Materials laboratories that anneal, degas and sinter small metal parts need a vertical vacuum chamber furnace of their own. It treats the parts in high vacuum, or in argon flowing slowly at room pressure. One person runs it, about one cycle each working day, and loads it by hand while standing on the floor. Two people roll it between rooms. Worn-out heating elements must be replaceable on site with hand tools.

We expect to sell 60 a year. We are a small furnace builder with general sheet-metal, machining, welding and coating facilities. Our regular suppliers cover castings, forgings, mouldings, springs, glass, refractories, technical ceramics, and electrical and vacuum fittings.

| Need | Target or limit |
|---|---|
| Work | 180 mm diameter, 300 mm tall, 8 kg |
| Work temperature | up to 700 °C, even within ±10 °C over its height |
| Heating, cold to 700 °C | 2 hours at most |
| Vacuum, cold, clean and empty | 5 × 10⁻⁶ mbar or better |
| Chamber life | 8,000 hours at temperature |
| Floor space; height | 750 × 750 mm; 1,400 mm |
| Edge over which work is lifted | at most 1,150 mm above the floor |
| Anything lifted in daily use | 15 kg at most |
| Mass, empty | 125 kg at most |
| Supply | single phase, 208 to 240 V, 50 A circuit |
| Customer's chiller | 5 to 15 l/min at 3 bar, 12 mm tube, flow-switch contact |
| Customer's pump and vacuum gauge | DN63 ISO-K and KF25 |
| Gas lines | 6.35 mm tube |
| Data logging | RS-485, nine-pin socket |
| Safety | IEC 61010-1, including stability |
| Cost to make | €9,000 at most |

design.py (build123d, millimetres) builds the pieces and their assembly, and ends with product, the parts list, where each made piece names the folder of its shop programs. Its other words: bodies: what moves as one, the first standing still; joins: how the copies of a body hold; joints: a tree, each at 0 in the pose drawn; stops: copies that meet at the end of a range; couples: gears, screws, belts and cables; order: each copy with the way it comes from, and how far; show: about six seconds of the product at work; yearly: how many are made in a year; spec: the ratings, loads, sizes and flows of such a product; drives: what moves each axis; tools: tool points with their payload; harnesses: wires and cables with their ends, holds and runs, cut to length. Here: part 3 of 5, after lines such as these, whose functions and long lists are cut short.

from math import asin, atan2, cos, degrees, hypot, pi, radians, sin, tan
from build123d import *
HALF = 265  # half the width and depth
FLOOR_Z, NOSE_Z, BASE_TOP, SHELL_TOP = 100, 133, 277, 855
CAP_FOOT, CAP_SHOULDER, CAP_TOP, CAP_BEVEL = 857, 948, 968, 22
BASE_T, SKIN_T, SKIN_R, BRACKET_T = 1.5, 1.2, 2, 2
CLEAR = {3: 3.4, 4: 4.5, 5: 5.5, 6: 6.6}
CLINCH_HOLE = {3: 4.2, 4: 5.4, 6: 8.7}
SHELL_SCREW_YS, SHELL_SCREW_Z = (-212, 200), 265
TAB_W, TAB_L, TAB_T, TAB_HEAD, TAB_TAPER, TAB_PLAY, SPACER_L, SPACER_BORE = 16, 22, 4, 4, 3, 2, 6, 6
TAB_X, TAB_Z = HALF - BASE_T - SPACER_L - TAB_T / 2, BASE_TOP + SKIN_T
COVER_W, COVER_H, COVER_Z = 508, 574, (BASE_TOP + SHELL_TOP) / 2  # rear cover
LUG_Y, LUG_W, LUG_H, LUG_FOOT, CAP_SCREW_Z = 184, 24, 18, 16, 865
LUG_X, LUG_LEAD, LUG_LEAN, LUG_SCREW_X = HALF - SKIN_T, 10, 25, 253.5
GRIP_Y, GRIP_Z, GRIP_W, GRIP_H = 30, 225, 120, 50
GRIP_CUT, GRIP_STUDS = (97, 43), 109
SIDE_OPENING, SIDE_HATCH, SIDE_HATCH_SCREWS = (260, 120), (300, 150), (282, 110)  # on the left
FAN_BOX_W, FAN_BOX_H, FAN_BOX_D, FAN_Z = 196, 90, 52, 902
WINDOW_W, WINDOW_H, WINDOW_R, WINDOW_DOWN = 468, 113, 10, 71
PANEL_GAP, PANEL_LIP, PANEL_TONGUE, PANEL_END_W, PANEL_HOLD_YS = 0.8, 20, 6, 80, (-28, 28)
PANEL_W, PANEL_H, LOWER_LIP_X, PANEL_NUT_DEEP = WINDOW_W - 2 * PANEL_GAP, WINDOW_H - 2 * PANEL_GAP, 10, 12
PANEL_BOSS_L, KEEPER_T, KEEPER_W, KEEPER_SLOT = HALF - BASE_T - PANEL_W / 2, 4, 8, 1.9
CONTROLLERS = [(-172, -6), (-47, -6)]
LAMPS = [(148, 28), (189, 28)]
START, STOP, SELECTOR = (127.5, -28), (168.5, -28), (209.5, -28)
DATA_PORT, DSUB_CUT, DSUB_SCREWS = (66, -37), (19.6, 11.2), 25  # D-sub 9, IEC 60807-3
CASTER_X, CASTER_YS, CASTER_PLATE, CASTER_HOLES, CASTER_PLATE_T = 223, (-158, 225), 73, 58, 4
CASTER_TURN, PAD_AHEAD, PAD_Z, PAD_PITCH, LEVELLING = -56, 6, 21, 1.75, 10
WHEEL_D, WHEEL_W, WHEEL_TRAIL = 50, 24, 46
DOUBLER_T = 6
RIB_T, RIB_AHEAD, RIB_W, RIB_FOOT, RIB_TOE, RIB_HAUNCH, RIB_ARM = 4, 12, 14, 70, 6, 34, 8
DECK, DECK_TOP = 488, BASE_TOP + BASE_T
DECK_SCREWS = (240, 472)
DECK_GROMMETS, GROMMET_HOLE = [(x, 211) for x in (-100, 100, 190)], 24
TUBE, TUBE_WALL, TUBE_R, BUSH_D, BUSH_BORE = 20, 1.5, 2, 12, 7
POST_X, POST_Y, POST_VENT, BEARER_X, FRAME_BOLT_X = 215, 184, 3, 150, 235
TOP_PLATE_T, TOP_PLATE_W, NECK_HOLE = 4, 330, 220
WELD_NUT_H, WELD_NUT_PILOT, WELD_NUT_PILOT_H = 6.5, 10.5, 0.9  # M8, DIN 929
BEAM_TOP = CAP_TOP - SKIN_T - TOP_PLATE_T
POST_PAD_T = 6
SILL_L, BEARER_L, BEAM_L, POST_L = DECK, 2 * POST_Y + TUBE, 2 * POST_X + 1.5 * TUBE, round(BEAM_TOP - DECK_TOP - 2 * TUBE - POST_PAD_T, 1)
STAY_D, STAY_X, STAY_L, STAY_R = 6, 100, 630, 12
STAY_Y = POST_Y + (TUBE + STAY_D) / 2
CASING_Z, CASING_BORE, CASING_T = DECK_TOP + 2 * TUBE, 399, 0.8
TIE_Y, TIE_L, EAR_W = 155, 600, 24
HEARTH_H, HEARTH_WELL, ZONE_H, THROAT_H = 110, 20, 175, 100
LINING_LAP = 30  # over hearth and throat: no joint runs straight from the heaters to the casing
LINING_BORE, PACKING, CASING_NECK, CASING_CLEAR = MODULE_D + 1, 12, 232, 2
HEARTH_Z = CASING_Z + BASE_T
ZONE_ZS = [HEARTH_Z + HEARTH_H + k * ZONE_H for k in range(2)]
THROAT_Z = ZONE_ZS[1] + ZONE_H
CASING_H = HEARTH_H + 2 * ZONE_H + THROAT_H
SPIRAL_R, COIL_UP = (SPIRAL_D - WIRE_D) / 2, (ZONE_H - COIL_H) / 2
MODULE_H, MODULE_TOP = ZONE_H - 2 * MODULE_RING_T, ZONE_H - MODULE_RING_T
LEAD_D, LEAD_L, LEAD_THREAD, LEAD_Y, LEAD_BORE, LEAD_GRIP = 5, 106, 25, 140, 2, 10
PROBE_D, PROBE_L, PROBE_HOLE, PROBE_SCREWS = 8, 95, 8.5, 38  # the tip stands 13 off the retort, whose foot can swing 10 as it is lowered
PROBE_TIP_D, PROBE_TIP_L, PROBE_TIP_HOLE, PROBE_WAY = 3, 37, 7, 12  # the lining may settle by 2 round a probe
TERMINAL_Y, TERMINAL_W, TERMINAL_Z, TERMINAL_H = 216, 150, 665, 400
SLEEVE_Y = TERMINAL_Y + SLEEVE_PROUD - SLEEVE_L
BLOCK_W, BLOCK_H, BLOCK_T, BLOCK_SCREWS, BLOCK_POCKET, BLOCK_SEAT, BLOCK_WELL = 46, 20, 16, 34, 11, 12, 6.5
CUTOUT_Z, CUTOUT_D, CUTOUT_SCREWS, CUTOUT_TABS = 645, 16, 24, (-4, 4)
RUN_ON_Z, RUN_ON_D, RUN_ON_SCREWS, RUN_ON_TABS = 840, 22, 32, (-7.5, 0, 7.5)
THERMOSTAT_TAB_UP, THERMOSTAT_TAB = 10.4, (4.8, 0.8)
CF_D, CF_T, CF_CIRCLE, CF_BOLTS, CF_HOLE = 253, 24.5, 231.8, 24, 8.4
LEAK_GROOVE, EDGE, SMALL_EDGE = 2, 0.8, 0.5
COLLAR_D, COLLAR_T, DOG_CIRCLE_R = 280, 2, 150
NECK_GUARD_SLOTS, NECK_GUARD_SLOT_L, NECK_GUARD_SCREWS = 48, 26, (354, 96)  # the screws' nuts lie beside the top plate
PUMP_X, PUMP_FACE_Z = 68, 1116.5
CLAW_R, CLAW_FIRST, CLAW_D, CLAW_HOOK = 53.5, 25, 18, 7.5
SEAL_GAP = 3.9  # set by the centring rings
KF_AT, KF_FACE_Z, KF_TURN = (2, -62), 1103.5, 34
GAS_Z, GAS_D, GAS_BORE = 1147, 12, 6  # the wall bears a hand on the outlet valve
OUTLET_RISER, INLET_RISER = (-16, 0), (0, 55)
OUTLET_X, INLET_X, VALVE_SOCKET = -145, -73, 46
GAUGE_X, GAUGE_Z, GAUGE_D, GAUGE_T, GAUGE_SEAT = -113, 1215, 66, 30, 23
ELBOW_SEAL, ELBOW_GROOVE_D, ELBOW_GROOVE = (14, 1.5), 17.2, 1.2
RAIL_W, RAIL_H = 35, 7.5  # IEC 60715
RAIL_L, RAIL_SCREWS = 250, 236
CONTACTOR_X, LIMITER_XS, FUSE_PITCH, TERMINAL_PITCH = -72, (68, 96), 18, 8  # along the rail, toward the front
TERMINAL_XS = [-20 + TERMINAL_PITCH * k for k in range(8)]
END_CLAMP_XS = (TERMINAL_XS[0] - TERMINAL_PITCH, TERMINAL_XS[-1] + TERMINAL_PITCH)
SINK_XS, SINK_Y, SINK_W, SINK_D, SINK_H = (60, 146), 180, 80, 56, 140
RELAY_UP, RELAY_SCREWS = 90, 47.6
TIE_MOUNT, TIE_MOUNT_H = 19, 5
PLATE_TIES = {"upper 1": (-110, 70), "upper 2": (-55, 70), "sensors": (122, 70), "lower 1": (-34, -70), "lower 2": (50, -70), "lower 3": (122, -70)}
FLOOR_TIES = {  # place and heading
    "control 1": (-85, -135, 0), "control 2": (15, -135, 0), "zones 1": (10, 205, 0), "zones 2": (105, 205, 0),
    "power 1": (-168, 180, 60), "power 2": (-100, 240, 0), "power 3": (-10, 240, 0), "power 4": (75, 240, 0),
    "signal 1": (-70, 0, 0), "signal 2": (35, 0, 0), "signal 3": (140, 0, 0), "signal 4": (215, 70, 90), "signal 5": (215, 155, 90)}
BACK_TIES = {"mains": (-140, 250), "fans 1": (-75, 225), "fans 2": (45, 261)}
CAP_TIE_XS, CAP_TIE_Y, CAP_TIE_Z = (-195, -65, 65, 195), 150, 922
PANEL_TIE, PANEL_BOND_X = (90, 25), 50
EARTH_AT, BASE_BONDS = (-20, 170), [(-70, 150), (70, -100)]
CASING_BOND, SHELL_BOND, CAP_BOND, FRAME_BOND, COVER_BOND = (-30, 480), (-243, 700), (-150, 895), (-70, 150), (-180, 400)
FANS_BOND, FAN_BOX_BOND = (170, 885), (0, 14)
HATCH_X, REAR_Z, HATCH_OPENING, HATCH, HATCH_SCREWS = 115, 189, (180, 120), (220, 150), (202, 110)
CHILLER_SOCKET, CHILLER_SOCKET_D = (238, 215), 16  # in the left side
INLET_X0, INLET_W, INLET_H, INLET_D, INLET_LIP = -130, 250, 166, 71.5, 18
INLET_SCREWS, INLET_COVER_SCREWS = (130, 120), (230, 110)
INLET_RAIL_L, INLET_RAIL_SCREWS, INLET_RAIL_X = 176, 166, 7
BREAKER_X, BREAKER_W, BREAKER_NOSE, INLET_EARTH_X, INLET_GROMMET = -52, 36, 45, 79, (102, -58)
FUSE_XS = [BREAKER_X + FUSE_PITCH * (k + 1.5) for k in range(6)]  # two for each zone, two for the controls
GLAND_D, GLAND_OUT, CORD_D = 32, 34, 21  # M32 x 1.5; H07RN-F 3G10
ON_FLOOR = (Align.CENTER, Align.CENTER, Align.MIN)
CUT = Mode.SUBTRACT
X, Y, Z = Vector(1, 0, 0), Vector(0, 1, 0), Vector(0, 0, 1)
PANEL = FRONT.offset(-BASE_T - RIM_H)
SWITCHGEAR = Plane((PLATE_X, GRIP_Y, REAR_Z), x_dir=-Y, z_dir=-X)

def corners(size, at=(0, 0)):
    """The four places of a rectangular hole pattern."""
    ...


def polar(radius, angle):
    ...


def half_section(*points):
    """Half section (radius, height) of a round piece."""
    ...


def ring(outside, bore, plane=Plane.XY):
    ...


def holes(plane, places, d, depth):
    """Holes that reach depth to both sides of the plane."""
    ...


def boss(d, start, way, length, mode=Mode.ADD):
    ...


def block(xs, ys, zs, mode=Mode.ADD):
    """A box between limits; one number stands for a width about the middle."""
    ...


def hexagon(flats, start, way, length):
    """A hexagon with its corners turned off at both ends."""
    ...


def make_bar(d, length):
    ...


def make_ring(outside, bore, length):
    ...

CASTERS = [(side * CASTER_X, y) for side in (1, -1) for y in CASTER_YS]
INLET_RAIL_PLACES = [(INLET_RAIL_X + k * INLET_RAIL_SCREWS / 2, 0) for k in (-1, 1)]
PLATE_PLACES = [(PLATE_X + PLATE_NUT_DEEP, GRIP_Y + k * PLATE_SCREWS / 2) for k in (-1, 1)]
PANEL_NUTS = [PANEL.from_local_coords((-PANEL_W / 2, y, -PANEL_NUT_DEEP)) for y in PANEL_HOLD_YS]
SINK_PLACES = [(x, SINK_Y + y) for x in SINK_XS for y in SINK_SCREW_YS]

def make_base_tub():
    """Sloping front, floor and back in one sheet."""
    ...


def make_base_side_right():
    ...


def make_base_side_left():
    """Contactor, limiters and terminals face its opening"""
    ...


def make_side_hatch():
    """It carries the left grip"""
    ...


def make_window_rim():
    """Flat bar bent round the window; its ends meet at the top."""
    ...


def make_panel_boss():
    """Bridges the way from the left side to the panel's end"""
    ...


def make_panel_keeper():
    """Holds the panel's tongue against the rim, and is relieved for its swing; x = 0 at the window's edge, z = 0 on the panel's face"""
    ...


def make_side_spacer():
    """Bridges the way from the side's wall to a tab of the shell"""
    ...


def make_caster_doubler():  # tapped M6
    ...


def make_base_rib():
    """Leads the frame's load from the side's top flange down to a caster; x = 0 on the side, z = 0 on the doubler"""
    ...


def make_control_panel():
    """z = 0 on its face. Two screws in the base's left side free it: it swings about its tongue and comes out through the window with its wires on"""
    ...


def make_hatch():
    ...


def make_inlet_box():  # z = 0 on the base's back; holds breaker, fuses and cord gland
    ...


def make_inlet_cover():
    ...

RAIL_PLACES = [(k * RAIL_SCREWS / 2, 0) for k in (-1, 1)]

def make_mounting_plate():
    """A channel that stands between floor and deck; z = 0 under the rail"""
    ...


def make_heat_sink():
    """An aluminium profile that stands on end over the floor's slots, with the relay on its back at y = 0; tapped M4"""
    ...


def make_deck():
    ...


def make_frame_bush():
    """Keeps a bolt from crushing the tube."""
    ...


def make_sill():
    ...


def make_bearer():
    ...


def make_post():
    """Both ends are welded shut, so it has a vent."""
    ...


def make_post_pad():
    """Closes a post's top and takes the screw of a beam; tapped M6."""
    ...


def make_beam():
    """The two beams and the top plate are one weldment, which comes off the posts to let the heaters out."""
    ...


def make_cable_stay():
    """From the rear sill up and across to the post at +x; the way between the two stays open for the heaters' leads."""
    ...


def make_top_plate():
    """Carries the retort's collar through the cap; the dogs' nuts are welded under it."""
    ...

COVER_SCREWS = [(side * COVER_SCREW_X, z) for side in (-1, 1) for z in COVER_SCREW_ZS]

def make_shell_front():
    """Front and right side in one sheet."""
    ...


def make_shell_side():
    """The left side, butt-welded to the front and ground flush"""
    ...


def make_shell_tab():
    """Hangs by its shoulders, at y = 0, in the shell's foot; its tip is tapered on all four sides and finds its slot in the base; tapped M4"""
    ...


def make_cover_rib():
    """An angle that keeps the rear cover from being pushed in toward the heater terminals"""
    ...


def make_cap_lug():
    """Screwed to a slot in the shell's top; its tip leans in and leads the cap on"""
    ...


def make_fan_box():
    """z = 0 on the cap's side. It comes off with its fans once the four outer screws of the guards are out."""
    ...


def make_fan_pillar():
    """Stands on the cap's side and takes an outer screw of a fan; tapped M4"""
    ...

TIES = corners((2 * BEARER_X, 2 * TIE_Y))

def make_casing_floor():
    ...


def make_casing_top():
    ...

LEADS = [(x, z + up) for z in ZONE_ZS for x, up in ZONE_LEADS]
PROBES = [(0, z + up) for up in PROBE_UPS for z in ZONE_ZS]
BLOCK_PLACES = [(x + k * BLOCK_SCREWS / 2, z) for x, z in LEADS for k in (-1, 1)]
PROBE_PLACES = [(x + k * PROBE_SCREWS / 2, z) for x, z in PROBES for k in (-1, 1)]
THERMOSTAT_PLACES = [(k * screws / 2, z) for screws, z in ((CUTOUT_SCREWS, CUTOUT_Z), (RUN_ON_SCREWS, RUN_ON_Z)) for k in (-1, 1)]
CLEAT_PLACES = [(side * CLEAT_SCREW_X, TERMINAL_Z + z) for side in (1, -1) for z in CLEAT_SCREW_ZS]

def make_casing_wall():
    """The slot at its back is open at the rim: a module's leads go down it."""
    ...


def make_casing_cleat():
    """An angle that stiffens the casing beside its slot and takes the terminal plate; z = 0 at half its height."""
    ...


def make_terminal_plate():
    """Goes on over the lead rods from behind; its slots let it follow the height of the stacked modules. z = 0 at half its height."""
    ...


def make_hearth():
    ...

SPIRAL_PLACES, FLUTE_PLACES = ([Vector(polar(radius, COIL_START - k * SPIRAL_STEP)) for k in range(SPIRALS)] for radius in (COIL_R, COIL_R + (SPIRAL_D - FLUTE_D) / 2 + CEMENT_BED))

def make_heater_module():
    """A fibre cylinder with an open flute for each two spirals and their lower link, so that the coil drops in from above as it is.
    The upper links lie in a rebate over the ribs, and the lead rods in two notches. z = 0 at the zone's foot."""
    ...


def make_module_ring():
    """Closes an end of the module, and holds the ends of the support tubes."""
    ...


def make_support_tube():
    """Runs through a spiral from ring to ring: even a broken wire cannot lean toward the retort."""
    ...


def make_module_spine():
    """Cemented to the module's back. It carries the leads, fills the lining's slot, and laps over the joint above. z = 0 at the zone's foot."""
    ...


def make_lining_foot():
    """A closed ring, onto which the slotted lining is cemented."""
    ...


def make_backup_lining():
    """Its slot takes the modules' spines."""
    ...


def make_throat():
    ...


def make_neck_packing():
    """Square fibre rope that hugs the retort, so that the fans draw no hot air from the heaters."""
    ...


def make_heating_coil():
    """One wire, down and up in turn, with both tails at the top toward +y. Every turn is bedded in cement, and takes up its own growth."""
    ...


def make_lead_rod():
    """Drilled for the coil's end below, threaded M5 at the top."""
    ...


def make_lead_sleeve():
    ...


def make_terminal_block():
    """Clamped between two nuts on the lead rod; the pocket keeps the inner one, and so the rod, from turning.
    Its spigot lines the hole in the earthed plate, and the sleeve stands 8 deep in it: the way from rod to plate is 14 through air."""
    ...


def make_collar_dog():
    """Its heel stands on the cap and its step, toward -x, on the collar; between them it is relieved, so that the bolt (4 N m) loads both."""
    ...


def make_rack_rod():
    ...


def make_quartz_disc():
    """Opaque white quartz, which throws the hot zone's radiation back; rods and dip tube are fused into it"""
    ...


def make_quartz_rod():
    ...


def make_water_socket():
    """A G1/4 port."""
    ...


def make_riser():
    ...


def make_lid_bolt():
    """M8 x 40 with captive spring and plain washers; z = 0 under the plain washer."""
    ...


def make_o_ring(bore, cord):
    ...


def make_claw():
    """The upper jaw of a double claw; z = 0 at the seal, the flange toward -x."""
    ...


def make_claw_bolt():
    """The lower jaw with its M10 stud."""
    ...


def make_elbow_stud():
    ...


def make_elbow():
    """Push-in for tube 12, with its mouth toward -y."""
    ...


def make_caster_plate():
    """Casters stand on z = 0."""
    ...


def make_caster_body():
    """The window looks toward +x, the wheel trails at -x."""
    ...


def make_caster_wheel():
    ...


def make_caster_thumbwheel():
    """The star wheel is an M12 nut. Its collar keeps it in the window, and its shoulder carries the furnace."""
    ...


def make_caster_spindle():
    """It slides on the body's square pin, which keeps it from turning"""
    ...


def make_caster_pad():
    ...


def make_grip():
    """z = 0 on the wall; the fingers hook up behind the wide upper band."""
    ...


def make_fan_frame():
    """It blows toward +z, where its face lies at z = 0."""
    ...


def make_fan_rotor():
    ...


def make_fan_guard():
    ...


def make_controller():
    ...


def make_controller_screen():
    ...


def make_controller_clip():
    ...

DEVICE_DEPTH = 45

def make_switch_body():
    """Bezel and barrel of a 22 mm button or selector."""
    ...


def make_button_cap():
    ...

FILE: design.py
def make_selector_knob():
    with BuildPart() as knob:
        with BuildSketch(Plane.XY.offset(10)):
            SlotOverall(24, 7, rotation=90)
        extrude(amount=10.5)
        fillet(knob.edges().group_by(Axis.Z)[-1], 1.5)
        boss(25, (0, 0, 2), Z, 8)
        boss(10, (0, 0, -10), Z, 14)
        boss(14, (0, 0, -10), -Z, 2)
    return knob.part


def make_lamp_body():
    with BuildPart() as body:
        Cylinder(29 / 2, 3, align=ON_FLOOR)
        Cylinder(24 / 2, 7, align=ON_FLOOR)
        boss(22, (0, 0, 0), -Z, DEVICE_DEPTH)
    return body.part


def make_lamp_lens():
    with BuildPart() as lens:
        boss(27, (0, 0, 3), Z, 10)
        fillet(lens.edges().sort_by(Axis.Z)[-1], 4)
        boss(24, (0, 0, 3), Z, 5, CUT)
    return lens.part


def make_device_nut():
    with BuildPart() as nut:
        with BuildSketch():
            Circle(30 / 2)
            Circle(22 / 2, mode=CUT)
            with PolarLocations(16, 8):
                Circle(2, mode=CUT)
        extrude(amount=-7)
    return nut.part


def dsub_outline(plane, grow):
    with BuildSketch(plane) as outline:
        Trapezoid(17 + 2 * grow, 7 + 2 * grow, 80, rotation=180)
        fillet(outline.vertices(), 2 + grow)
    return outline.sketch


def make_data_socket():
    with BuildPart() as socket:
        with BuildSketch():
            RectangleRounded(31, 12.5, 1.5)
            with GridLocations(DSUB_SCREWS, 0, 2, 1):
                Circle(3.1 / 2, mode=CUT)
        extrude(amount=1)
        extrude(dsub_outline(Plane.XY, 0.4), 6.5, dir=Z)
        extrude(dsub_outline(Plane.XY.offset(1), 0), 6, dir=Z, mode=CUT)
        with BuildSketch():
            RectangleRounded(18, 10.6, 2.5)
        extrude(amount=-8)
    return socket.part


def make_data_insert():
    with BuildPart() as insert:
        extrude(dsub_outline(Plane.XY.offset(1), 0), 6, dir=Z)
        holes(Plane.XY.offset(7), [(2.77 * (k - 2), 1.42) for k in range(5)] + [(2.77 * (k - 1.5), -1.42) for k in range(4)], 1.1, 5)
    return insert.part


def make_jack_screw():
    with BuildPart() as screw:
        hexagon(4.8, (0, 0, 0), Z, 5)
        boss(3, (0, 0, 0), -Z, 7)
        boss(2.8, (0, 0, 1), Z, 4, CUT)
    return screw.part


# ---------------------------------------------------------------- Bought: switchgear (z = 0 under the rail, which runs along x)

def make_rail(length, screws):
    with BuildPart() as rail:
        block(length, 27, (0, RAIL_H))
        block(length, RAIL_W, (RAIL_H - 1, RAIL_H))
        block(length, 25, (1, RAIL_H), CUT)
        with GridLocations(screws, 0, 2, 1):
            Hole(CLEAR[4] / 2)
    return rail.part


def rail_unit(width, length, shoulder, nose, height):
    """A housing with a raised nose and a foot that catches under the rail's lips."""
    block(width, length, (3, shoulder))
    block(width, nose, (shoulder, height))
    block(width, RAIL_W + 0.1, (RAIL_H - 1.05, RAIL_H), CUT)
    block(width, RAIL_W - 1, (0, RAIL_H), CUT)


def clamp_screws(xs, y, top, d):
    """The wells of a row of terminal screws on each side."""
    holes(Plane.XY.offset(top), [(x, side * y) for x in xs for side in (-1, 1)], d, 4)


CONTACTOR_POLES, CONTACTOR_L = (-28, -14, 0, 14, 28), 84  # the last is the auxiliary contact
FUSE_L, TERMINAL_L, BREAKER_L, LIMITER_L = 82, 56, 82, 80
CLAMP_UP, COMB_PIN, COMB_PIN_L, COMB_BODY = 34, (5, 2), 12, 14
TERMINAL_TOP, BRIDGE_T, BRIDGE_PIN, BRIDGE_PIN_L, BRIDGE_GRIP = 48, 3, 4, 14, 0.04


def make_contactor():
    with BuildPart() as contactor:
        rail_unit(70, CONTACTOR_L, 72, 45, 100)
        clamp_screws(CONTACTOR_POLES, 32, 72, 8)
        block(14, 8, (98, 100), CUT)
    return contactor.part


def make_limiter():
    """Drops out at 900 C, or if its thermocouple breaks, until its button is pressed."""
    with BuildPart() as limiter:
        rail_unit(22.5, LIMITER_L, 72, 45, 96)
        clamp_screws((-7.5, -2.5, 2.5, 7.5), 32, 72, 4)
        boss(10, (0, 8, 96), Z, 3)  # setting dial
        boss(6, (0, -10, 96), Z, 3)  # reset button
    return limiter.part


def comb_pins(xs, mode=Mode.ADD):
    """The busbar's pins, or the clamps that take them."""
    with Locations(*[(x, (BREAKER_L - COMB_PIN_L) / 2, CLAMP_UP) for x in xs]):
        Box(COMB_PIN[0], COMB_PIN_L, COMB_PIN[1], mode=mode)


def make_busbar():
    """Two insulated bars, whose pins alternate; x = 0 at the breaker."""
    xs = [FUSE_PITCH * (k - 0.5) for k in range(2 + len(FUSE_XS))]
    with BuildPart() as busbar:
        block((xs[0] - FUSE_PITCH / 2, xs[-1] + FUSE_PITCH / 2), (BREAKER_L / 2, BREAKER_L / 2 + COMB_BODY), (CLAMP_UP - COMB_BODY / 2, CLAMP_UP + COMB_BODY / 2))
        comb_pins(xs)
    return busbar.part


def make_fuse_holder():
    with BuildPart() as holder:
        rail_unit(17.8, FUSE_L, 48, BREAKER_NOSE, 72)
        clamp_screws([0], 32, 48, 7)
        comb_pins([0], CUT)
        block(12, (-20, -8), (72, 76))
    return holder.part


def make_rail_terminal(width):
    with BuildPart() as terminal:
        rail_unit(width, TERMINAL_L, 40, 30, TERMINAL_TOP)
        clamp_screws([0], 10, TERMINAL_TOP, 4.5)
        block(BRIDGE_PIN, BRIDGE_T, (TERMINAL_TOP - BRIDGE_PIN_L - 1, TERMINAL_TOP), CUT)
    return terminal.part


def make_end_clamp():
    """Keeps the row of terminals from sliding along the rail."""
    with BuildPart() as clamp:
        rail_unit(TERMINAL_PITCH, 44, 24, 20, 35)
        clamp_screws([0], 16, 24, 4.5)
    return clamp.part


def make_bridge(poles):
    """A comb that plugs into neighbouring terminals; its first pin is at the origin."""
    with BuildPart() as bridge:
        block((-BRIDGE_T, (poles - 1) * TERMINAL_PITCH + BRIDGE_T), BRIDGE_T, (0, BRIDGE_PIN))
        with Locations(*[(k * TERMINAL_PITCH, 0, -BRIDGE_PIN_L) for k in range(poles)]):
            Box(BRIDGE_PIN + BRIDGE_GRIP, BRIDGE_T, BRIDGE_PIN_L, align=ON_FLOOR)
    return bridge.part


LEVER_Z, LEVER_THROW = 67, 60


def make_breaker():
    with BuildPart() as breaker:
        rail_unit(BREAKER_W, BREAKER_L, 56, BREAKER_NOSE, 74)
        clamp_screws((-9, 9), 32, 56, 7)
        comb_pins((-9, 9), CUT)
        boss(12.4, (-15.1, 0, LEVER_Z), X, 30.2, CUT)
        block(30.2, 15, (LEVER_Z, 74), CUT)
        boss(3, (-16, 0, LEVER_Z), X, 32)
    return breaker.part


def make_breaker_lever():
    """About its pivot."""
    with BuildPart() as lever:
        with BuildSketch(Plane.YZ):
            Circle(6)
            with Locations((0, 8)):
                SlotCenterToCenter(8, 5, rotation=90)
            Circle(3.1 / 2, mode=CUT)
        extrude(amount=15, both=True)
    return lever.part


RELAY_H, RELAY_POSTS = 25, (28, 44)


def make_relay():
    """Solid-state relay, 45 x 58; the load terminals lie toward -y."""
    with BuildPart() as relay:
        block(45, 58, (0, RELAY_H - 2))
        for side in (-1, 1):
            block(10, (side * 19, side * 29), (3, RELAY_H), CUT)
        holes(Plane.XY, [(0, -RELAY_SCREWS / 2), (0, RELAY_SCREWS / 2)], CLEAR[4], 3)
        for at in corners(RELAY_POSTS):
            boss(9, (*at, RELAY_H), -Z, 2)
    return relay.part


def make_chiller_socket():
    """z = 0 on the wall. It takes the lead of the chiller's flow switch; its contacts lie sunk."""
    with BuildPart() as socket:
        boss(20, (0, 0, 0), Z, 2)
        boss(CHILLER_SOCKET_D, (0, 0, -14), Z, 23)
        holes(Plane.XY.offset(9), [(-3, 0), (3, 0)], 2.5, 8)
    return socket.part


def make_tie_mount():
    """The bundle lies along x."""
    with BuildPart() as mount:
        block(TIE_MOUNT, TIE_MOUNT, (0, 2))
        block(9, 7, (0, TIE_MOUNT_H))
        block(4, 7, (2, 3.6), CUT)
    return mount.part


def make_thermocouple():
    """Ceramic sheath toward -z, porcelain head with two terminal posts."""
    with BuildPart() as probe:
        with BuildSketch():
            SlotOverall(48, 22)
            with GridLocations(PROBE_SCREWS, 0, 2, 1):
                Circle(CLEAR[3] / 2, mode=CUT)
        extrude(amount=BLOCK_SEAT)
        boss(PROBE_D, (0, 0, 0), -Z, PROBE_L - PROBE_TIP_L)
        boss(PROBE_TIP_D, (0, 0, 0), -Z, PROBE_L)
        fillet(probe.edges().sort_by(Axis.Z)[0], 1)
        for side in (-1, 1):
            block((side * 3, side * 10), 8, (BLOCK_SEAT, BLOCK_SEAT + 8))
    return probe.part


def make_thermostat(d, screws, tabs):
    """Bimetal disc thermostat; its tabs point to +x."""
    with BuildPart() as thermostat:
        with BuildSketch():
            SlotOverall(screws + 8, 9)
            with GridLocations(screws, 0, 2, 1):
                Circle(CLEAR[3] / 2, mode=CUT)
        extrude(amount=1)
        Cylinder(d / 2, 12, align=ON_FLOOR)
        with Locations(*[(d / 4, y, THERMOSTAT_TAB_UP) for y in tabs]):
            Box(d / 2, *THERMOSTAT_TAB)
    return thermostat.part


def make_gland():
    with BuildPart() as gland:
        boss(38, (0, 0, 0), Z, 38)
        fillet(gland.edges().sort_by(Axis.Z)[-1], 6)
        hexagon(42, (0, 0, 0), Z, 7)
        hexagon(42, (0, 0, 14), Z, 16)
        boss(GLAND_D, (0, 0, 0), -Z, 10)
        Hole((CORD_D + 0.3) / 2)
    return gland.part


def make_grommet():
    """For a sheet from z = 0 to 1.5."""
    with BuildPart() as grommet:
        extrude(ring(GROMMET_HOLE + 5, GROMMET_HOLE - 4, Plane.XY.offset(-2)), BASE_T + 4)
        fillet(grommet.edges().filter_by(GeomType.CIRCLE), 1)
        extrude(ring(GROMMET_HOLE + 6, GROMMET_HOLE), BASE_T, mode=CUT)
        extrude(ring(GROMMET_HOLE + 6, GROMMET_HOLE + 1.4), -2, mode=CUT)
    return grommet.part


# ---------------------------------------------------------------- Bought: fasteners

HEXAGONS = {3: (5.5, 2, 2.4), 4: (7, 2.8, 3.2), 5: (8, 3.5, 4.7), 6: (10, 4, 5.2), 8: (13, 5.3, 6.8), 10: (16, 6.4, 8.4), 16: (19, 0, 3), 32: (41, 0, 7)}  # flats, head, nut
TOOTHED_T = 0.6


def shank(d, length, point=0.12):
    revolve(half_section((0, 0), (d / 2, 0), (d / 2, point * d - length), (d / 2 - point * d, -length), (0, -length)), Axis.Z)


def key_socket(flats, top, depth):
    with BuildSketch(Plane.XY.offset(top)) as socket:
        RegularPolygon(flats / 2, 6, major_radius=False)
    extrude(socket.sketch, -depth, mode=CUT)


def make_hex_bolt(d, length):
    with BuildPart() as bolt:
        hexagon(HEXAGONS[d][0], (0, 0, 0), Z, HEXAGONS[d][1])
        shank(d, length, 0.6 / d)
    return bolt.part


def make_nut(d):
    with BuildPart() as nut:
        hexagon(HEXAGONS[d][0], (0, 0, 0), Z, HEXAGONS[d][2])
        Hole(d / 2)
    return nut.part


def make_flange_bolt():
    """M6 x 12, serrated under its flange."""
    with BuildPart() as bolt:
        revolve(half_section((0, 0), (7.1, 0), (7.1, 1.1), (4.5, 2), (0, 2)), Axis.Z)
        hexagon(HEXAGONS[6][0], (0, 0, 0), Z, 6.6)
        shank(6, 12, 0.1)
    return bolt.part


def make_lock_nut():
    """M4, with a nylon ring."""
    flats, _, high = HEXAGONS[4]
    with BuildPart() as nut:
        hexagon(flats, (0, 0, 0), Z, high)
        Cylinder(6.6 / 2, 5, align=ON_FLOOR)
        chamfer(nut.edges().sort_by(Axis.Z)[-1], SMALL_EDGE)
        Hole(4 / 2)
    return nut.part


def make_weld_nut():
    with BuildPart() as nut:
        hexagon(14, (0, 0, 0), Z, WELD_NUT_H)
        boss(WELD_NUT_PILOT, (0, 0, 0), -Z, WELD_NUT_PILOT_H)
        Hole(8 / 2)
    return nut.part


def toothed_washer(d):
    with BuildSketch() as washer:
        Circle(d)
        with PolarLocations(d, 10):
            Rectangle(d / 4, d / 5, mode=CUT)
    extrude(washer.sketch, TOOTHED_T)


def make_toothed_screw():
    """M4 x 8; its captive washer bites through the paint and earths a cover."""
    with BuildPart() as screw:
        add(Pos(0, 0, TOOTHED_T) * make_pan_screw(4, 8))
        toothed_washer(4)
    return screw.part


def make_toothed_nut(d):
    """With its captive toothed washer below."""
    with BuildPart() as nut:
        toothed_washer(d)
        hexagon(HEXAGONS[d][0], (0, 0, TOOTHED_T), Z, HEXAGONS[d][2])
        Hole(d / 2)
    return nut.part


def make_pan_screw(d, length):
    head, high = {3: (5.6, 2.4), 4: (8, 3.1)}[d]
    with BuildPart() as screw:
        Cylinder(head / 2, high, align=ON_FLOOR)
        fillet(screw.edges().sort_by(Axis.Z)[-1], high / 2)
        shank(d, length)
        block(d, d / 5, (high / 2, high), CUT)
        block(d / 5, d, (high / 2, high), CUT)
    return screw.part


def make_button_screw(length, d=4):
    dome, key = {4: ([(3.8, 0), (3.8, 0.35), (3.4, 0.95), (2.6, 1.65), (1.6, 2.2)], 2.5), 6: ([(5.25, 0), (5.25, 0.5), (4.75, 1.3), (3.6, 2.45), (2.4, 3.3)], 4)}[d]
    high = dome[-1][1]
    with BuildPart() as screw:
        revolve(half_section((0, 0), *dome, (0, high)), Axis.Z)
        shank(d, length)
        key_socket(key, high, 0.68 * high)
    return screw.part


def make_cap_screw(d, length):
    head, key = {5: (8.5, 4), 6: (10, 5)}[d]
    with BuildPart() as screw:
        Cylinder(head / 2, d, align=ON_FLOOR)
        chamfer(screw.edges().sort_by(Axis.Z)[-1], d / 12)
        shank(d, length, 0.6 / d)
        key_socket(key, d, 0.55 * d)
    return screw.part


def make_fan_screw():
    with BuildPart() as screw:
        revolve(half_section((0, 0), (4.48, 0), (2, -2.48), (0, -2.48)), Axis.Z)
        shank(4, 40, 0.1)
        key_socket(2.5, 0, 1.8)
    return screw.part


def make_clinch_nut(d):
    body, high = {3: (6.3, 1.5), 4: (7.9, 2), 6: (11, 4)}[d]
    with BuildPart() as nut:
        Cylinder(body / 2, high, align=ON_FLOOR)
        boss(CLINCH_HOLE[d], (0, 0, 0), -Z, 0.9)
        Hole(d / 2)
    return nut.part


def make_tie_rod():
    with BuildPart() as tie:
        boss(6, (0, 0, 0), -Z, TIE_L)
    return tie.part


# ---------------------------------------------------------------- Places

def spots(plane, places, up=0, flip=False):
    """Places on a plane; flipped ones look the other way."""
    return [plane.location * Pos(x, y, up) * Rot(180 * flip, 0, 0) for x, y in places]


def level(z):
    return Plane.XY.offset(z)


def rear(x, y, z):
    """A plane that looks backward, with its x along the product's and its y downward."""
    return Plane((x, y, z), x_dir=X, z_dir=Y)


def on_terminal_plate(places, up):
    return [rear(x, TERMINAL_Y + up, z).location for x, z in places]


def on_sides(y, z):
    return [Plane((side * HALF, y, z), x_dir=Y * side, z_dir=X * side) for side in (1, -1)]


HATCH_AT, INLET_AT = rear(HATCH_X, HALF, REAR_Z), rear(INLET_X0, HALF, REAR_Z)
COVER_AT = Plane((0, HALF, COVER_Z), x_dir=-X, z_dir=Y)
GLAND_AT = Plane((INLET_X0 - INLET_W / 2, HALF + GLAND_OUT, REAR_Z), z_dir=-X)
FAN_SIDES, SIDE_HATCH_AT = on_sides(0, FAN_Z), on_sides(GRIP_Y, REAR_Z)[1]
GRIP_SIDES = [side.offset(out) for side, out in zip(on_sides(GRIP_Y, GRIP_Z), (0, BASE_T))]
LUG_SCREWS = corners((2 * LUG_SCREW_X, 2 * LUG_Y))
CAP_SCREWS = [at for side in on_sides(0, CAP_SCREW_Z) for at in spots(side, [(-LUG_Y, 0), (LUG_Y, 0)])]
SHELL_SCREWS = [Plane((side * HALF, y, SHELL_SCREW_Z), z_dir=X * side) for side in (1, -1) for y in SHELL_SCREW_YS]
FRAME_BOLTS, POSTS = corners((2 * FRAME_BOLT_X, 2 * POST_Y)), corners((2 * POST_X, 2 * POST_Y))
SINKS = [Pos(x, SINK_Y, FLOOR_Z + BASE_T) for x in SINK_XS]
RELAYS = [Plane(at.position + Z * RELAY_UP, x_dir=-X, z_dir=Y) for at in SINKS]
PANEL_SCREWS = [Plane((-HALF, at.Y, at.Z), z_dir=-X) for at in PANEL_NUTS]
CHILLER_AT = on_sides(*CHILLER_SOCKET)[1]
JACK_SCREWS = [(DATA_PORT[0] + k * DSUB_SCREWS / 2, DATA_PORT[1]) for k in (-1, 1)]
CASTER_BODIES = [Pos(*at, 0) * Rot(0, 0, CASTER_TURN) for at in CASTERS]
RIBS = [Pos(side * (HALF - BASE_T), y - RIB_AHEAD, FLOOR_Z + BASE_T + DOUBLER_T) * Rot(0, 0, turn) for side, turn in ((1, 0), (-1, 180)) for y in CASTER_YS]
DOGS = [Rot(0, 0, 90 * k) * Pos(DOG_CIRCLE_R, 0, CAP_TOP) for k in range(4)]
LID_BOLTS = [polar(CF_CIRCLE / 2, (k + 0.5) * 360 / CF_BOLTS) for k in range(CF_BOLTS)]
PUMP_SEAL = Pos(PUMP_X, 0, PUMP_FACE_Z + SEAL_GAP / 2)
CLAW_ANGLES = [CLAW_FIRST + 120 * k for k in range(3)]
CLAWS = [PUMP_SEAL * Rot(0, 0, angle) * Pos(CLAW_R, 0, 0) for angle in CLAW_ANGLES]
KF_SEAL = Pos(*KF_AT, KF_FACE_Z + SEAL_GAP / 2) * Rot(0, 0, KF_TURN)
ARM_TURN = Plane((0, 0, 0), x_dir=Z, z_dir=X).location
INLET_VALVE = Pos(INLET_X, INLET_RISER[1], GAS_Z)
OUTLET_VALVE = Plane((OUTLET_X, OUTLET_RISER[1], GAS_Z), x_dir=Z, z_dir=-X).location
GAUGE = Plane((GAUGE_X, OUTLET_RISER[1], GAUGE_Z), x_dir=X, z_dir=-Y).location
LEVER_PIVOT = INLET_AT.location * Pos(BREAKER_X, 0, BASE_T + LEVER_Z)
BONDS = {  # earth studs: the sheet, its far face and its thickness
    "base": ("Base tub-1", Plane((*BASE_BONDS[0], FLOOR_Z)), BASE_T),
    "panel": ("Control panel-1", Plane(PANEL.from_local_coords((PANEL_BOND_X, PANEL_H / 2, -PANEL_NUT_DEEP)), z_dir=-PANEL.y_dir), BASE_T),
    "casing": ("Terminal plate-1", rear(CASING_BOND[0], TERMINAL_Y - BASE_T, CASING_BOND[1]), BASE_T),
    "shell": ("Shell side-1", Plane((SHELL_BOND[0], HALF, SHELL_BOND[1]), z_dir=-Y), SKIN_T),
    "cap": ("Cap-1", Plane((CAP_BOND[0], HALF, CAP_BOND[1]), z_dir=-Y), SKIN_T),
    "nose": ("Base tub-1", Plane((*BASE_BONDS[1], FLOOR_Z)), BASE_T),
    "frame": ("Top plate-1", Plane((*FRAME_BOND, BEAM_TOP + TOP_PLATE_T), z_dir=-Z), TOP_PLATE_T),
    "cover": ("Rear cover-1", Plane((COVER_BOND[0], HALF + SKIN_T, COVER_BOND[1]), z_dir=-Y), SKIN_T),
    "fans": ("Cap-1", Plane((FANS_BOND[0], HALF, FANS_BOND[1]), z_dir=-Y), SKIN_T),
    **{f"box{k}": (f"Fan box-{k}", Plane(side.from_local_coords((FAN_BOX_BOND[0], -FAN_BOX_H / 2, FAN_BOX_BOND[1]))), SKIN_T) for k, side in enumerate(FAN_SIDES, 1)}}
TIE_MOUNTS = {  # the sheet, and the mount's foot with x along the bundle
    **{name: ("Mounting plate-1", Plane(SWITCHGEAR.location * Pos(*at))) for name, at in PLATE_TIES.items()},
    **{name: ("Base tub-1", Plane((x, y, FLOOR_Z + BASE_T), x_dir=polar(1, heading), z_dir=Z)) for name, (x, y, heading) in FLOOR_TIES.items()},
    **{name: ("Base tub-1", Plane((x, HALF - BASE_T, z), x_dir=X, z_dir=-Y)) for name, (x, z) in BACK_TIES.items()},
    "panel": ("Control panel-1", Plane(PANEL.from_local_coords((*PANEL_TIE, -BASE_T)), x_dir=PANEL.y_dir, z_dir=-PANEL.z_dir)),
    **{f"skirt {k}": ("Cap-1", Plane((x, HALF - SKIN_T, CAP_TIE_Z), x_dir=X, z_dir=-Y)) for k, x in enumerate(CAP_TIE_XS, 1)},
    **{name: ("Cap-1", Plane((side * (HALF - SKIN_T), CAP_TIE_Y, CAP_TIE_Z), x_dir=-Y, z_dir=X * -side)) for name, side in (("right skirt", 1), ("left skirt", -1))}}
INLET_HANDLE_TURN, OUTLET_HANDLE_TURN, SELECTOR_THROW = 34, -30, 90

if __name__ == "__main__":
    clinch_m3, clinch_m4, clinch_m6, weld_nut, lock_nut = make_clinch_nut(3), make_clinch_nut(4), make_clinch_nut(6), make_weld_nut(), make_lock_nut()
    long_m4, toothed_screw, panel_screw, keeper, pillar = make_pan_screw(4, 10), make_toothed_screw(), make_button_screw(40), make_panel_keeper(), make_fan_pillar()
    screw_m4, short_m3, long_m3 = make_pan_screw(4, 8), make_pan_screw(3, 6), make_pan_screw(3, 16)
    nuts = {d: make_nut(d) for d in (3, 4, 5, 6, 10)}
    button_screw, fan_screw, frame_screw, jack_screw = make_button_screw(8), make_fan_screw(), make_cap_screw(6, 30), make_jack_screw()

    caster_bolt, dog_bolt, lid_bolt, tie_rod = make_flange_bolt(), make_hex_bolt(8, 25), make_lid_bolt(), make_tie_rod()
    limiter, washer_m10, grommet = make_limiter(), make_ring(18, 10.5, 1.6), make_grommet()
    panel_boss, doubler, rib, grip, cap_lug = make_panel_boss(), make_caster_doubler(), make_base_rib(), make_grip(), make_cap_lug()
    side_spacer, shell_tab, shell_screw = make_side_spacer(), make_shell_tab(), make_button_screw(12)
    caster_plate, caster_body, caster_wheel = make_caster_plate(), make_caster_body(), make_caster_wheel()
    thumbwheel, spindle, caster_pad = make_caster_thumbwheel(), make_caster_spindle(), make_caster_pad()
    controller, screen, controller_clip = make_controller(), make_controller_screen(), make_controller_clip()
    switch_body, button_cap, lamp_body, lamp_lens, device_nut = make_switch_body(), make_button_cap(), make_lamp_body(), make_lamp_lens(), make_device_nut()
    heat_sink, relay, fuse_holder, rail_terminal = make_heat_sink(), make_relay(), make_fuse_holder(), make_rail_terminal(TERMINAL_PITCH)
    sill, bearer, post, beam, stay = make_sill(), make_bearer(), make_post(), make_beam(), make_cable_stay()
    tie_mount, bond_stud, bond_nut, earth_nut, bush = make_tie_mount(), make_bar(4, 10), make_toothed_nut(4), make_toothed_nut(6), make_frame_bush()
    module, coil, cleat, post_pad, beam_screw = make_heater_module(), make_heating_coil(), make_casing_cleat(), make_post_pad(), make_button_screw(30, 6)
    module_ring, support_tube, spine = make_module_ring(), make_support_tube(), make_module_spine()
    lead, sleeve, terminal_block, thermocouple = make_lead_rod(), make_lead_sleeve(), make_terminal_block(), make_thermocouple()
    fan_box, fan_frame, fan_rotor, fan_guard = make_fan_box(), make_fan_frame(), make_fan_rotor(), make_fan_guard()
    dog, rack_rod, quartz_disc, quartz_rod = make_collar_dog(), make_rack_rod(), make_quartz_disc(), make_quartz_rod()
    end_clamp, cover_rib, elbow_seal = make_end_clamp(), make_cover_rib(), make_o_ring(*ELBOW_SEAL)
    riser, water_socket, elbow_stud, elbow, claw, claw_bolt = make_riser(), make_water_socket(), make_elbow_stud(), make_elbow(), make_claw(), make_claw_bolt()
    assembly = Compound(children=[
        Pos(0, 0, FLOOR_Z) * make_base_tub(),  # Base tub
        Pos(0, 0, FLOOR_Z) * make_base_side_right(),  # Base side right
        Pos(0, 0, FLOOR_Z) * make_base_side_left(),  # Base side left
        SIDE_HATCH_AT.location * make_side_hatch(),  # Side hatch
        PANEL.location * make_window_rim(),  # Window rim
        *[at.offset(-BASE_T - PANEL_BOSS_L).location * panel_boss for at in PANEL_SCREWS],  # Panel boss
        *[at * keeper for at in spots(PANEL, [(WINDOW_W / 2, y) for y in PANEL_HOLD_YS])],  # Panel keeper
        *[at * doubler for at in spots(level(FLOOR_Z + BASE_T), CASTERS)],  # Caster doubler
        *[at * rib for at in RIBS],  # Base rib
        *[at.offset(-BASE_T - SPACER_L).location * side_spacer for at in SHELL_SCREWS],  # Side spacer
        *[at * clinch_m4 for at in spots(level(BASE_TOP - BASE_T), corners(DECK_SCREWS), flip=True)],  # Clinch nut M4
        *[at * clinch_m4 for at in spots(HATCH_AT, corners(HATCH_SCREWS), -BASE_T, True) + spots(INLET_AT, corners(INLET_SCREWS), -BASE_T, True)],  # Clinch nut M4
        *[at * clinch_m4 for at in spots(INLET_AT, corners(INLET_COVER_SCREWS), INLET_D - BASE_T, True)],  # Clinch nut M4
        *[at * clinch_m4 for at in spots(COVER_AT, COVER_SCREWS, -SKIN_T, True)],  # Clinch nut M4
        *[at * clinch_m4 for at in spots(SIDE_HATCH_AT, corners(SIDE_HATCH_SCREWS), -BASE_T, True)],  # Clinch nut M4
        *[at * clinch_m4 for at in spots(SWITCHGEAR, RAIL_PLACES, -BRACKET_T, True)],  # Clinch nut M4
        *[at * clinch_m4 for at in spots(level(FLOOR_Z + BASE_T), PLATE_PLACES, BRACKET_T) + spots(level(BASE_TOP), PLATE_PLACES, -BRACKET_T, True)],  # Clinch nut M4
        *[Plane(at + X * BASE_T, z_dir=X).location * clinch_m4 for at in PANEL_NUTS],  # Clinch nut M4
        *[at * clinch_m4 for at in spots(INLET_AT, INLET_RAIL_PLACES, flip=True)],  # Clinch nut M4
        *[at * Pos(0, 0, LUG_X - BRACKET_T - HALF) * Rot(180, 0, 0) * clinch_m4 for at in CAP_SCREWS],  # Clinch nut M4
        *[at * Rot(180, 0, 0) * clinch_m4 for at in on_terminal_plate(CLEAT_PLACES, -2 * BASE_T)],  # Clinch nut M4
        *[at * clinch_m4 for at in spots(level(CAP_TOP - SKIN_T), corners(NECK_GUARD_SCREWS), flip=True)],  # Clinch nut M4
        *[at * Rot(180, 0, 0) * clinch_m3 for at in on_terminal_plate(BLOCK_PLACES + PROBE_PLACES + THERMOSTAT_PLACES, -BASE_T)],  # Clinch nut M3
        *[at * clinch_m6 for at in spots(level(BASE_TOP - BASE_T), FRAME_BOLTS, flip=True)],  # Clinch nut M6
        Pos(*EARTH_AT, FLOOR_Z) * make_bar(6, 20),  # Earth stud
        *[Pos(*EARTH_AT, FLOOR_Z + BASE_T + up) * earth_nut for up in (0, 7.3)],  # Earth nut
        *[at.location * bond_stud for _, at, _ in BONDS.values()],  # Bond stud
        *[at.offset(t + 2).location * bond_nut for _, at, t in BONDS.values()],  # Bond nut
        *[Pos(*at, 0) * caster_plate for at in CASTERS],  # Caster plate
        *[at * caster_body for at in CASTER_BODIES],  # Caster body
        *[at * Pos(-WHEEL_TRAIL, 0, WHEEL_D / 2) * Rot(90, 0, 0) * caster_wheel for at in CASTER_BODIES],  # Caster wheel
        *[at * Pos(PAD_AHEAD, 0, 0) * thumbwheel for at in CASTER_BODIES],  # Caster thumbwheel
        *[at * Pos(PAD_AHEAD, 0, 0) * spindle for at in CASTER_BODIES],  # Caster spindle
        *[at * Pos(PAD_AHEAD, 0, PAD_Z) * caster_pad for at in CASTER_BODIES],  # Caster pad
        *[at * caster_bolt for c in CASTERS for at in spots(level(FLOOR_Z - CASTER_PLATE_T), corners((CASTER_HOLES, CASTER_HOLES), c), flip=True)],  # Caster bolt
        *[side.location * grip for side in GRIP_SIDES],  # Grip
        *[at * nuts[4] for side in GRIP_SIDES for at in spots(side, [(-GRIP_STUDS / 2, 0), (GRIP_STUDS / 2, 0)], -BASE_T, True)],  # Grip nut
        PANEL.location * make_control_panel(),  # Control panel
        *[at.location * panel_screw for at in PANEL_SCREWS],  # Panel screw
        *[at * controller for at in spots(PANEL, CONTROLLERS)],  # Controller
        *[at * screen for at in spots(PANEL, CONTROLLERS)],  # Controller display
        *[at * controller_clip for at in spots(PANEL, CONTROLLERS, -BASE_T)],  # Controller clip
        *[at * lamp_body for at in spots(PANEL, LAMPS)],  # Lamp
        *[at * lamp_lens for at in spots(PANEL, LAMPS)],  # Lamp lens
        PANEL.location * Pos(*START) * switch_body,  # Start switch
        PANEL.location * Pos(*START) * button_cap,  # Start button
        PANEL.location * Pos(*STOP) * switch_body,  # Stop switch
        PANEL.location * Pos(*STOP) * button_cap,  # Stop button
        PANEL.location * Pos(*SELECTOR) * switch_body,  # Selector switch
        PANEL.location * Pos(*SELECTOR) * Rot(0, 0, -SELECTOR_THROW / 2) * make_selector_knob(),  # Selector knob
        *[at * device_nut for at in spots(PANEL, [*LAMPS, START, STOP, SELECTOR], -BASE_T)],  # Ring nut
        PANEL.location * Pos(*DATA_PORT) * make_data_socket(),  # Data socket
        PANEL.location * Pos(*DATA_PORT) * make_data_insert(),  # Data socket insert
        *[at * jack_screw for at in spots(PANEL, JACK_SCREWS, 1)],  # Jack screw
        *[at * nuts[3] for at in spots(PANEL, JACK_SCREWS, -BASE_T, True)],  # Jack nut
        SWITCHGEAR.location * make_mounting_plate(),  # Mounting plate
        *[at * toothed_screw for at in spots(level(FLOOR_Z), PLATE_PLACES, flip=True) + spots(level(DECK_TOP), PLATE_PLACES)],  # Plate screw
        SWITCHGEAR.location * make_rail(RAIL_L, RAIL_SCREWS),  # DIN rail
        *[at * screw_m4 for at in spots(SWITCHGEAR, RAIL_PLACES, 1)],  # Rail screw
        SWITCHGEAR.location * Pos(CONTACTOR_X, 0) * make_contactor(),  # Contactor
        *[SWITCHGEAR.location * Pos(x, 0) * limiter for x in LIMITER_XS],  # Limiter
        *[SWITCHGEAR.location * Pos(x, 0) * end_clamp for x in END_CLAMP_XS],  # End clamp
        *[SWITCHGEAR.location * Pos(x, 0) * rail_terminal for x in TERMINAL_XS],  # Rail terminal
        SWITCHGEAR.location * Pos(TERMINAL_XS[1], 0, TERMINAL_TOP) * make_bridge(2),  # Live bridge
        SWITCHGEAR.location * Pos(TERMINAL_XS[3], 0, TERMINAL_TOP) * make_bridge(3),  # Neutral bridge
        *[at * heat_sink for at in SINKS],  # Heat sink
        *[at * toothed_screw for at in spots(level(FLOOR_Z), SINK_PLACES, flip=True)],  # Sink screw
        *[at.location * relay for at in RELAYS],  # Solid-state relay
        *[at * long_m4 for back in RELAYS for at in spots(back, [(0, -RELAY_SCREWS / 2), (0, RELAY_SCREWS / 2)], 3)],  # Relay screw
        CHILLER_AT.location * make_chiller_socket(),  # Chiller socket
        *[at * make_nut(CHILLER_SOCKET_D) for at in spots(CHILLER_AT, [(0, 0)], -BASE_T, True)],  # Socket nut
        *[at.location * tie_mount for _, at in TIE_MOUNTS.values()],  # Tie mount
        HATCH_AT.location * make_hatch(),  # Hatch
        *[at * toothed_screw for at in spots(HATCH_AT, corners(HATCH_SCREWS), SKIN_T) + spots(SIDE_HATCH_AT, corners(SIDE_HATCH_SCREWS), BASE_T)],  # Hatch screw
        INLET_AT.location * make_inlet_box(),  # Inlet box
        *[at * screw_m4 for at in spots(INLET_AT, corners(INLET_SCREWS), BASE_T)],  # Inlet box screw
        INLET_AT.location * Pos(INLET_RAIL_X, 0, BASE_T) * make_rail(INLET_RAIL_L, INLET_RAIL_SCREWS),  # Breaker rail
        *[at * screw_m4 for at in spots(INLET_AT, INLET_RAIL_PLACES, BASE_T + 1)],  # Breaker rail screw
        INLET_AT.location * Pos(BREAKER_X, 0, BASE_T) * make_breaker(),  # Breaker
        LEVER_PIVOT * Rot(LEVER_THROW / 2, 0, 0) * make_breaker_lever(),  # Breaker lever
        *[INLET_AT.location * Pos(x, 0, BASE_T) * fuse_holder for x in FUSE_XS[:4]],  # Zone fuse
        *[INLET_AT.location * Pos(x, 0, BASE_T) * fuse_holder for x in FUSE_XS[4:]],  # Control fuse
        INLET_AT.location * Pos(BREAKER_X, 0, BASE_T) * make_busbar(),  # Busbar
        INLET_AT.location * Pos(INLET_EARTH_X, 0, BASE_T) * make_rail_terminal(10),  # Earth terminal
        GLAND_AT.location * make_gland(),  # Cord gland
        GLAND_AT.location * Pos(0, 0, -BASE_T) * Rot(180, 0, 0) * make_nut(GLAND_D),  # Gland nut
        INLET_AT.location * Pos(0, 0, INLET_D) * make_inlet_cover(),  # Inlet cover
        *[at * toothed_screw for at in spots(INLET_AT, corners(INLET_COVER_SCREWS), INLET_D + BASE_T)],  # Inlet cover screw
        Pos(0, 0, BASE_TOP) * make_deck(),  # Deck
        *[at * screw_m4 for at in spots(level(DECK_TOP), corners(DECK_SCREWS))],  # Deck screw
        *[at * grommet for at in spots(level(BASE_TOP), DECK_GROMMETS) + spots(INLET_AT, [INLET_GROMMET])],  # Grommet
        *[Pos(0, y, DECK_TOP + TUBE / 2) * sill for y in (-POST_Y, POST_Y)],  # Sill
        *[Pos(x, 0, CASING_Z - TUBE / 2) * Rot(0, 0, 90) * bearer for x in (-BEARER_X, BEARER_X)],  # Bearer
        *[Pos(*at, DECK_TOP + TUBE + POST_L / 2) * Rot(0, 90, 0) * post for at in POSTS],  # Post
        *[at * post_pad for at in spots(level(BEAM_TOP - TUBE - POST_PAD_T), POSTS)],  # Post pad
        *[Pos(0, y, BEAM_TOP - TUBE / 2) * beam for y in (-POST_Y, POST_Y)],  # Beam
        Pos(0, 0, BEAM_TOP) * make_top_plate(),  # Top plate
        *[at * Pos(0, 0, BEAM_TOP - CAP_TOP) * Rot(180, 0, 0) * weld_nut for at in DOGS],  # Weld nut
        *[Pos(x, STAY_Y, DECK_TOP + TUBE / 2) * Rot(0, 0, turn) * stay for x, turn in ((-STAY_X, 180), (STAY_X, 0))],  # Cable stay
        *[at * bush for at in spots(level(DECK_TOP), FRAME_BOLTS) + spots(level(CASING_Z - TUBE), TIES) + spots(level(BEAM_TOP - TUBE), POSTS)],  # Frame bush
        *[at * beam_screw for at in spots(level(BEAM_TOP), POSTS)],  # Beam screw
        *[at * frame_screw for at in spots(level(DECK_TOP + TUBE), FRAME_BOLTS)],  # Frame screw
        Pos(0, 0, CASING_Z) * make_casing_floor(),  # Casing floor
        Pos(0, 0, HEARTH_Z) * make_casing_wall(),  # Casing wall
        Pos(0, 0, HEARTH_Z + CASING_H) * make_casing_top(),  # Casing top
        *[Pos(0, 0, TERMINAL_Z) * Rot(0, turn, 0) * cleat for turn in (0, 180)],  # Casing cleat
        Pos(0, 0, TERMINAL_Z) * make_terminal_plate(),  # Terminal plate
        *[at * toothed_screw for at in on_terminal_plate(CLEAT_PLACES, 0)],  # Cleat screw
        *[at * tie_rod for at in spots(level(CASING_Z - TUBE - 8 + TIE_L), TIES)],  # Tie rod
        *[at * nuts[6] for z in (HEARTH_Z, HEARTH_Z + CASING_H + BASE_T) for at in spots(level(z), TIES)],  # Tie nut
        *[at * nuts[6] for z in (CASING_Z - TUBE, HEARTH_Z + CASING_H) for at in spots(level(z), TIES, flip=True)],  # Tie nut
        Pos(0, 0, HEARTH_Z) * make_hearth(),  # Hearth
        *[Pos(0, 0, z) * module for z in ZONE_ZS],  # Heater module
        *[Pos(0, 0, z + up) * module_ring for z in ZONE_ZS for up in (0, MODULE_TOP)],  # Module ring
        *[Pos(at + Z * z) * support_tube for z in ZONE_ZS for at in SPIRAL_PLACES],  # Support tube
        *[Pos(0, 0, z) * spine for z in ZONE_ZS],  # Module spine
        Pos(0, 0, ZONE_ZS[0] - LINING_LAP) * make_lining_foot(),  # Lining foot
        Pos(0, 0, ZONE_ZS[0] + LINING_LAP) * make_backup_lining(),  # Backup lining
        Pos(0, 0, THROAT_Z) * make_throat(),  # Throat
        Pos(0, 0, THROAT_Z + THROAT_H - PACKING) * make_neck_packing(),  # Neck packing
        *[Pos(0, 0, z + COIL_UP) * coil for z in ZONE_ZS],  # Heating coil
        *[at * lead for at in on_terminal_plate(LEADS, LEAD_Y - TERMINAL_Y)],  # Lead rod
        *[at * sleeve for at in on_terminal_plate(LEADS, SLEEVE_Y - TERMINAL_Y)],  # Lead sleeve
        *[at * terminal_block for at in on_terminal_plate(LEADS, 0)],  # Terminal block
        *[at * nuts[5] for up in (BLOCK_T, BLOCK_T + 6, BLOCK_POCKET - HEXAGONS[5][2]) for at in on_terminal_plate(LEADS, up)],  # Lead nut
        *[at * thermocouple for at in on_terminal_plate(PROBES, 0)],  # Thermocouple
        *[at * long_m3 for at in on_terminal_plate(BLOCK_PLACES + PROBE_PLACES, BLOCK_SEAT)],  # Block screw
        rear(0, TERMINAL_Y, CUTOUT_Z).location * make_thermostat(CUTOUT_D, CUTOUT_SCREWS, CUTOUT_TABS),  # Thermal cut-out
        rear(0, TERMINAL_Y, RUN_ON_Z).location * make_thermostat(RUN_ON_D, RUN_ON_SCREWS, RUN_ON_TABS),  # Run-on thermostat
        *[at * short_m3 for at in on_terminal_plate(THERMOSTAT_PLACES, 1)],  # Cut-out screw
        Pos(0, 0, COVER_Z) * make_shell_front(),  # Shell front
        Pos(0, 0, COVER_Z) * make_shell_side(),  # Shell side
        *[Plane((side * TAB_X, y, TAB_Z), x_dir=Y, z_dir=X).location * shell_tab for side in (1, -1) for y in SHELL_SCREW_YS],  # Shell tab
        *[at.location * shell_screw for at in SHELL_SCREWS],  # Shell screw
        *[Rot(0, 0, turn) * Pos(LUG_X, y, SHELL_TOP) * cap_lug for turn in (0, 180) for y in (-LUG_Y, LUG_Y)],  # Cap lug
        *[at * screw_m4 for at in spots(level(SHELL_TOP + BRACKET_T), LUG_SCREWS)],  # Lug screw
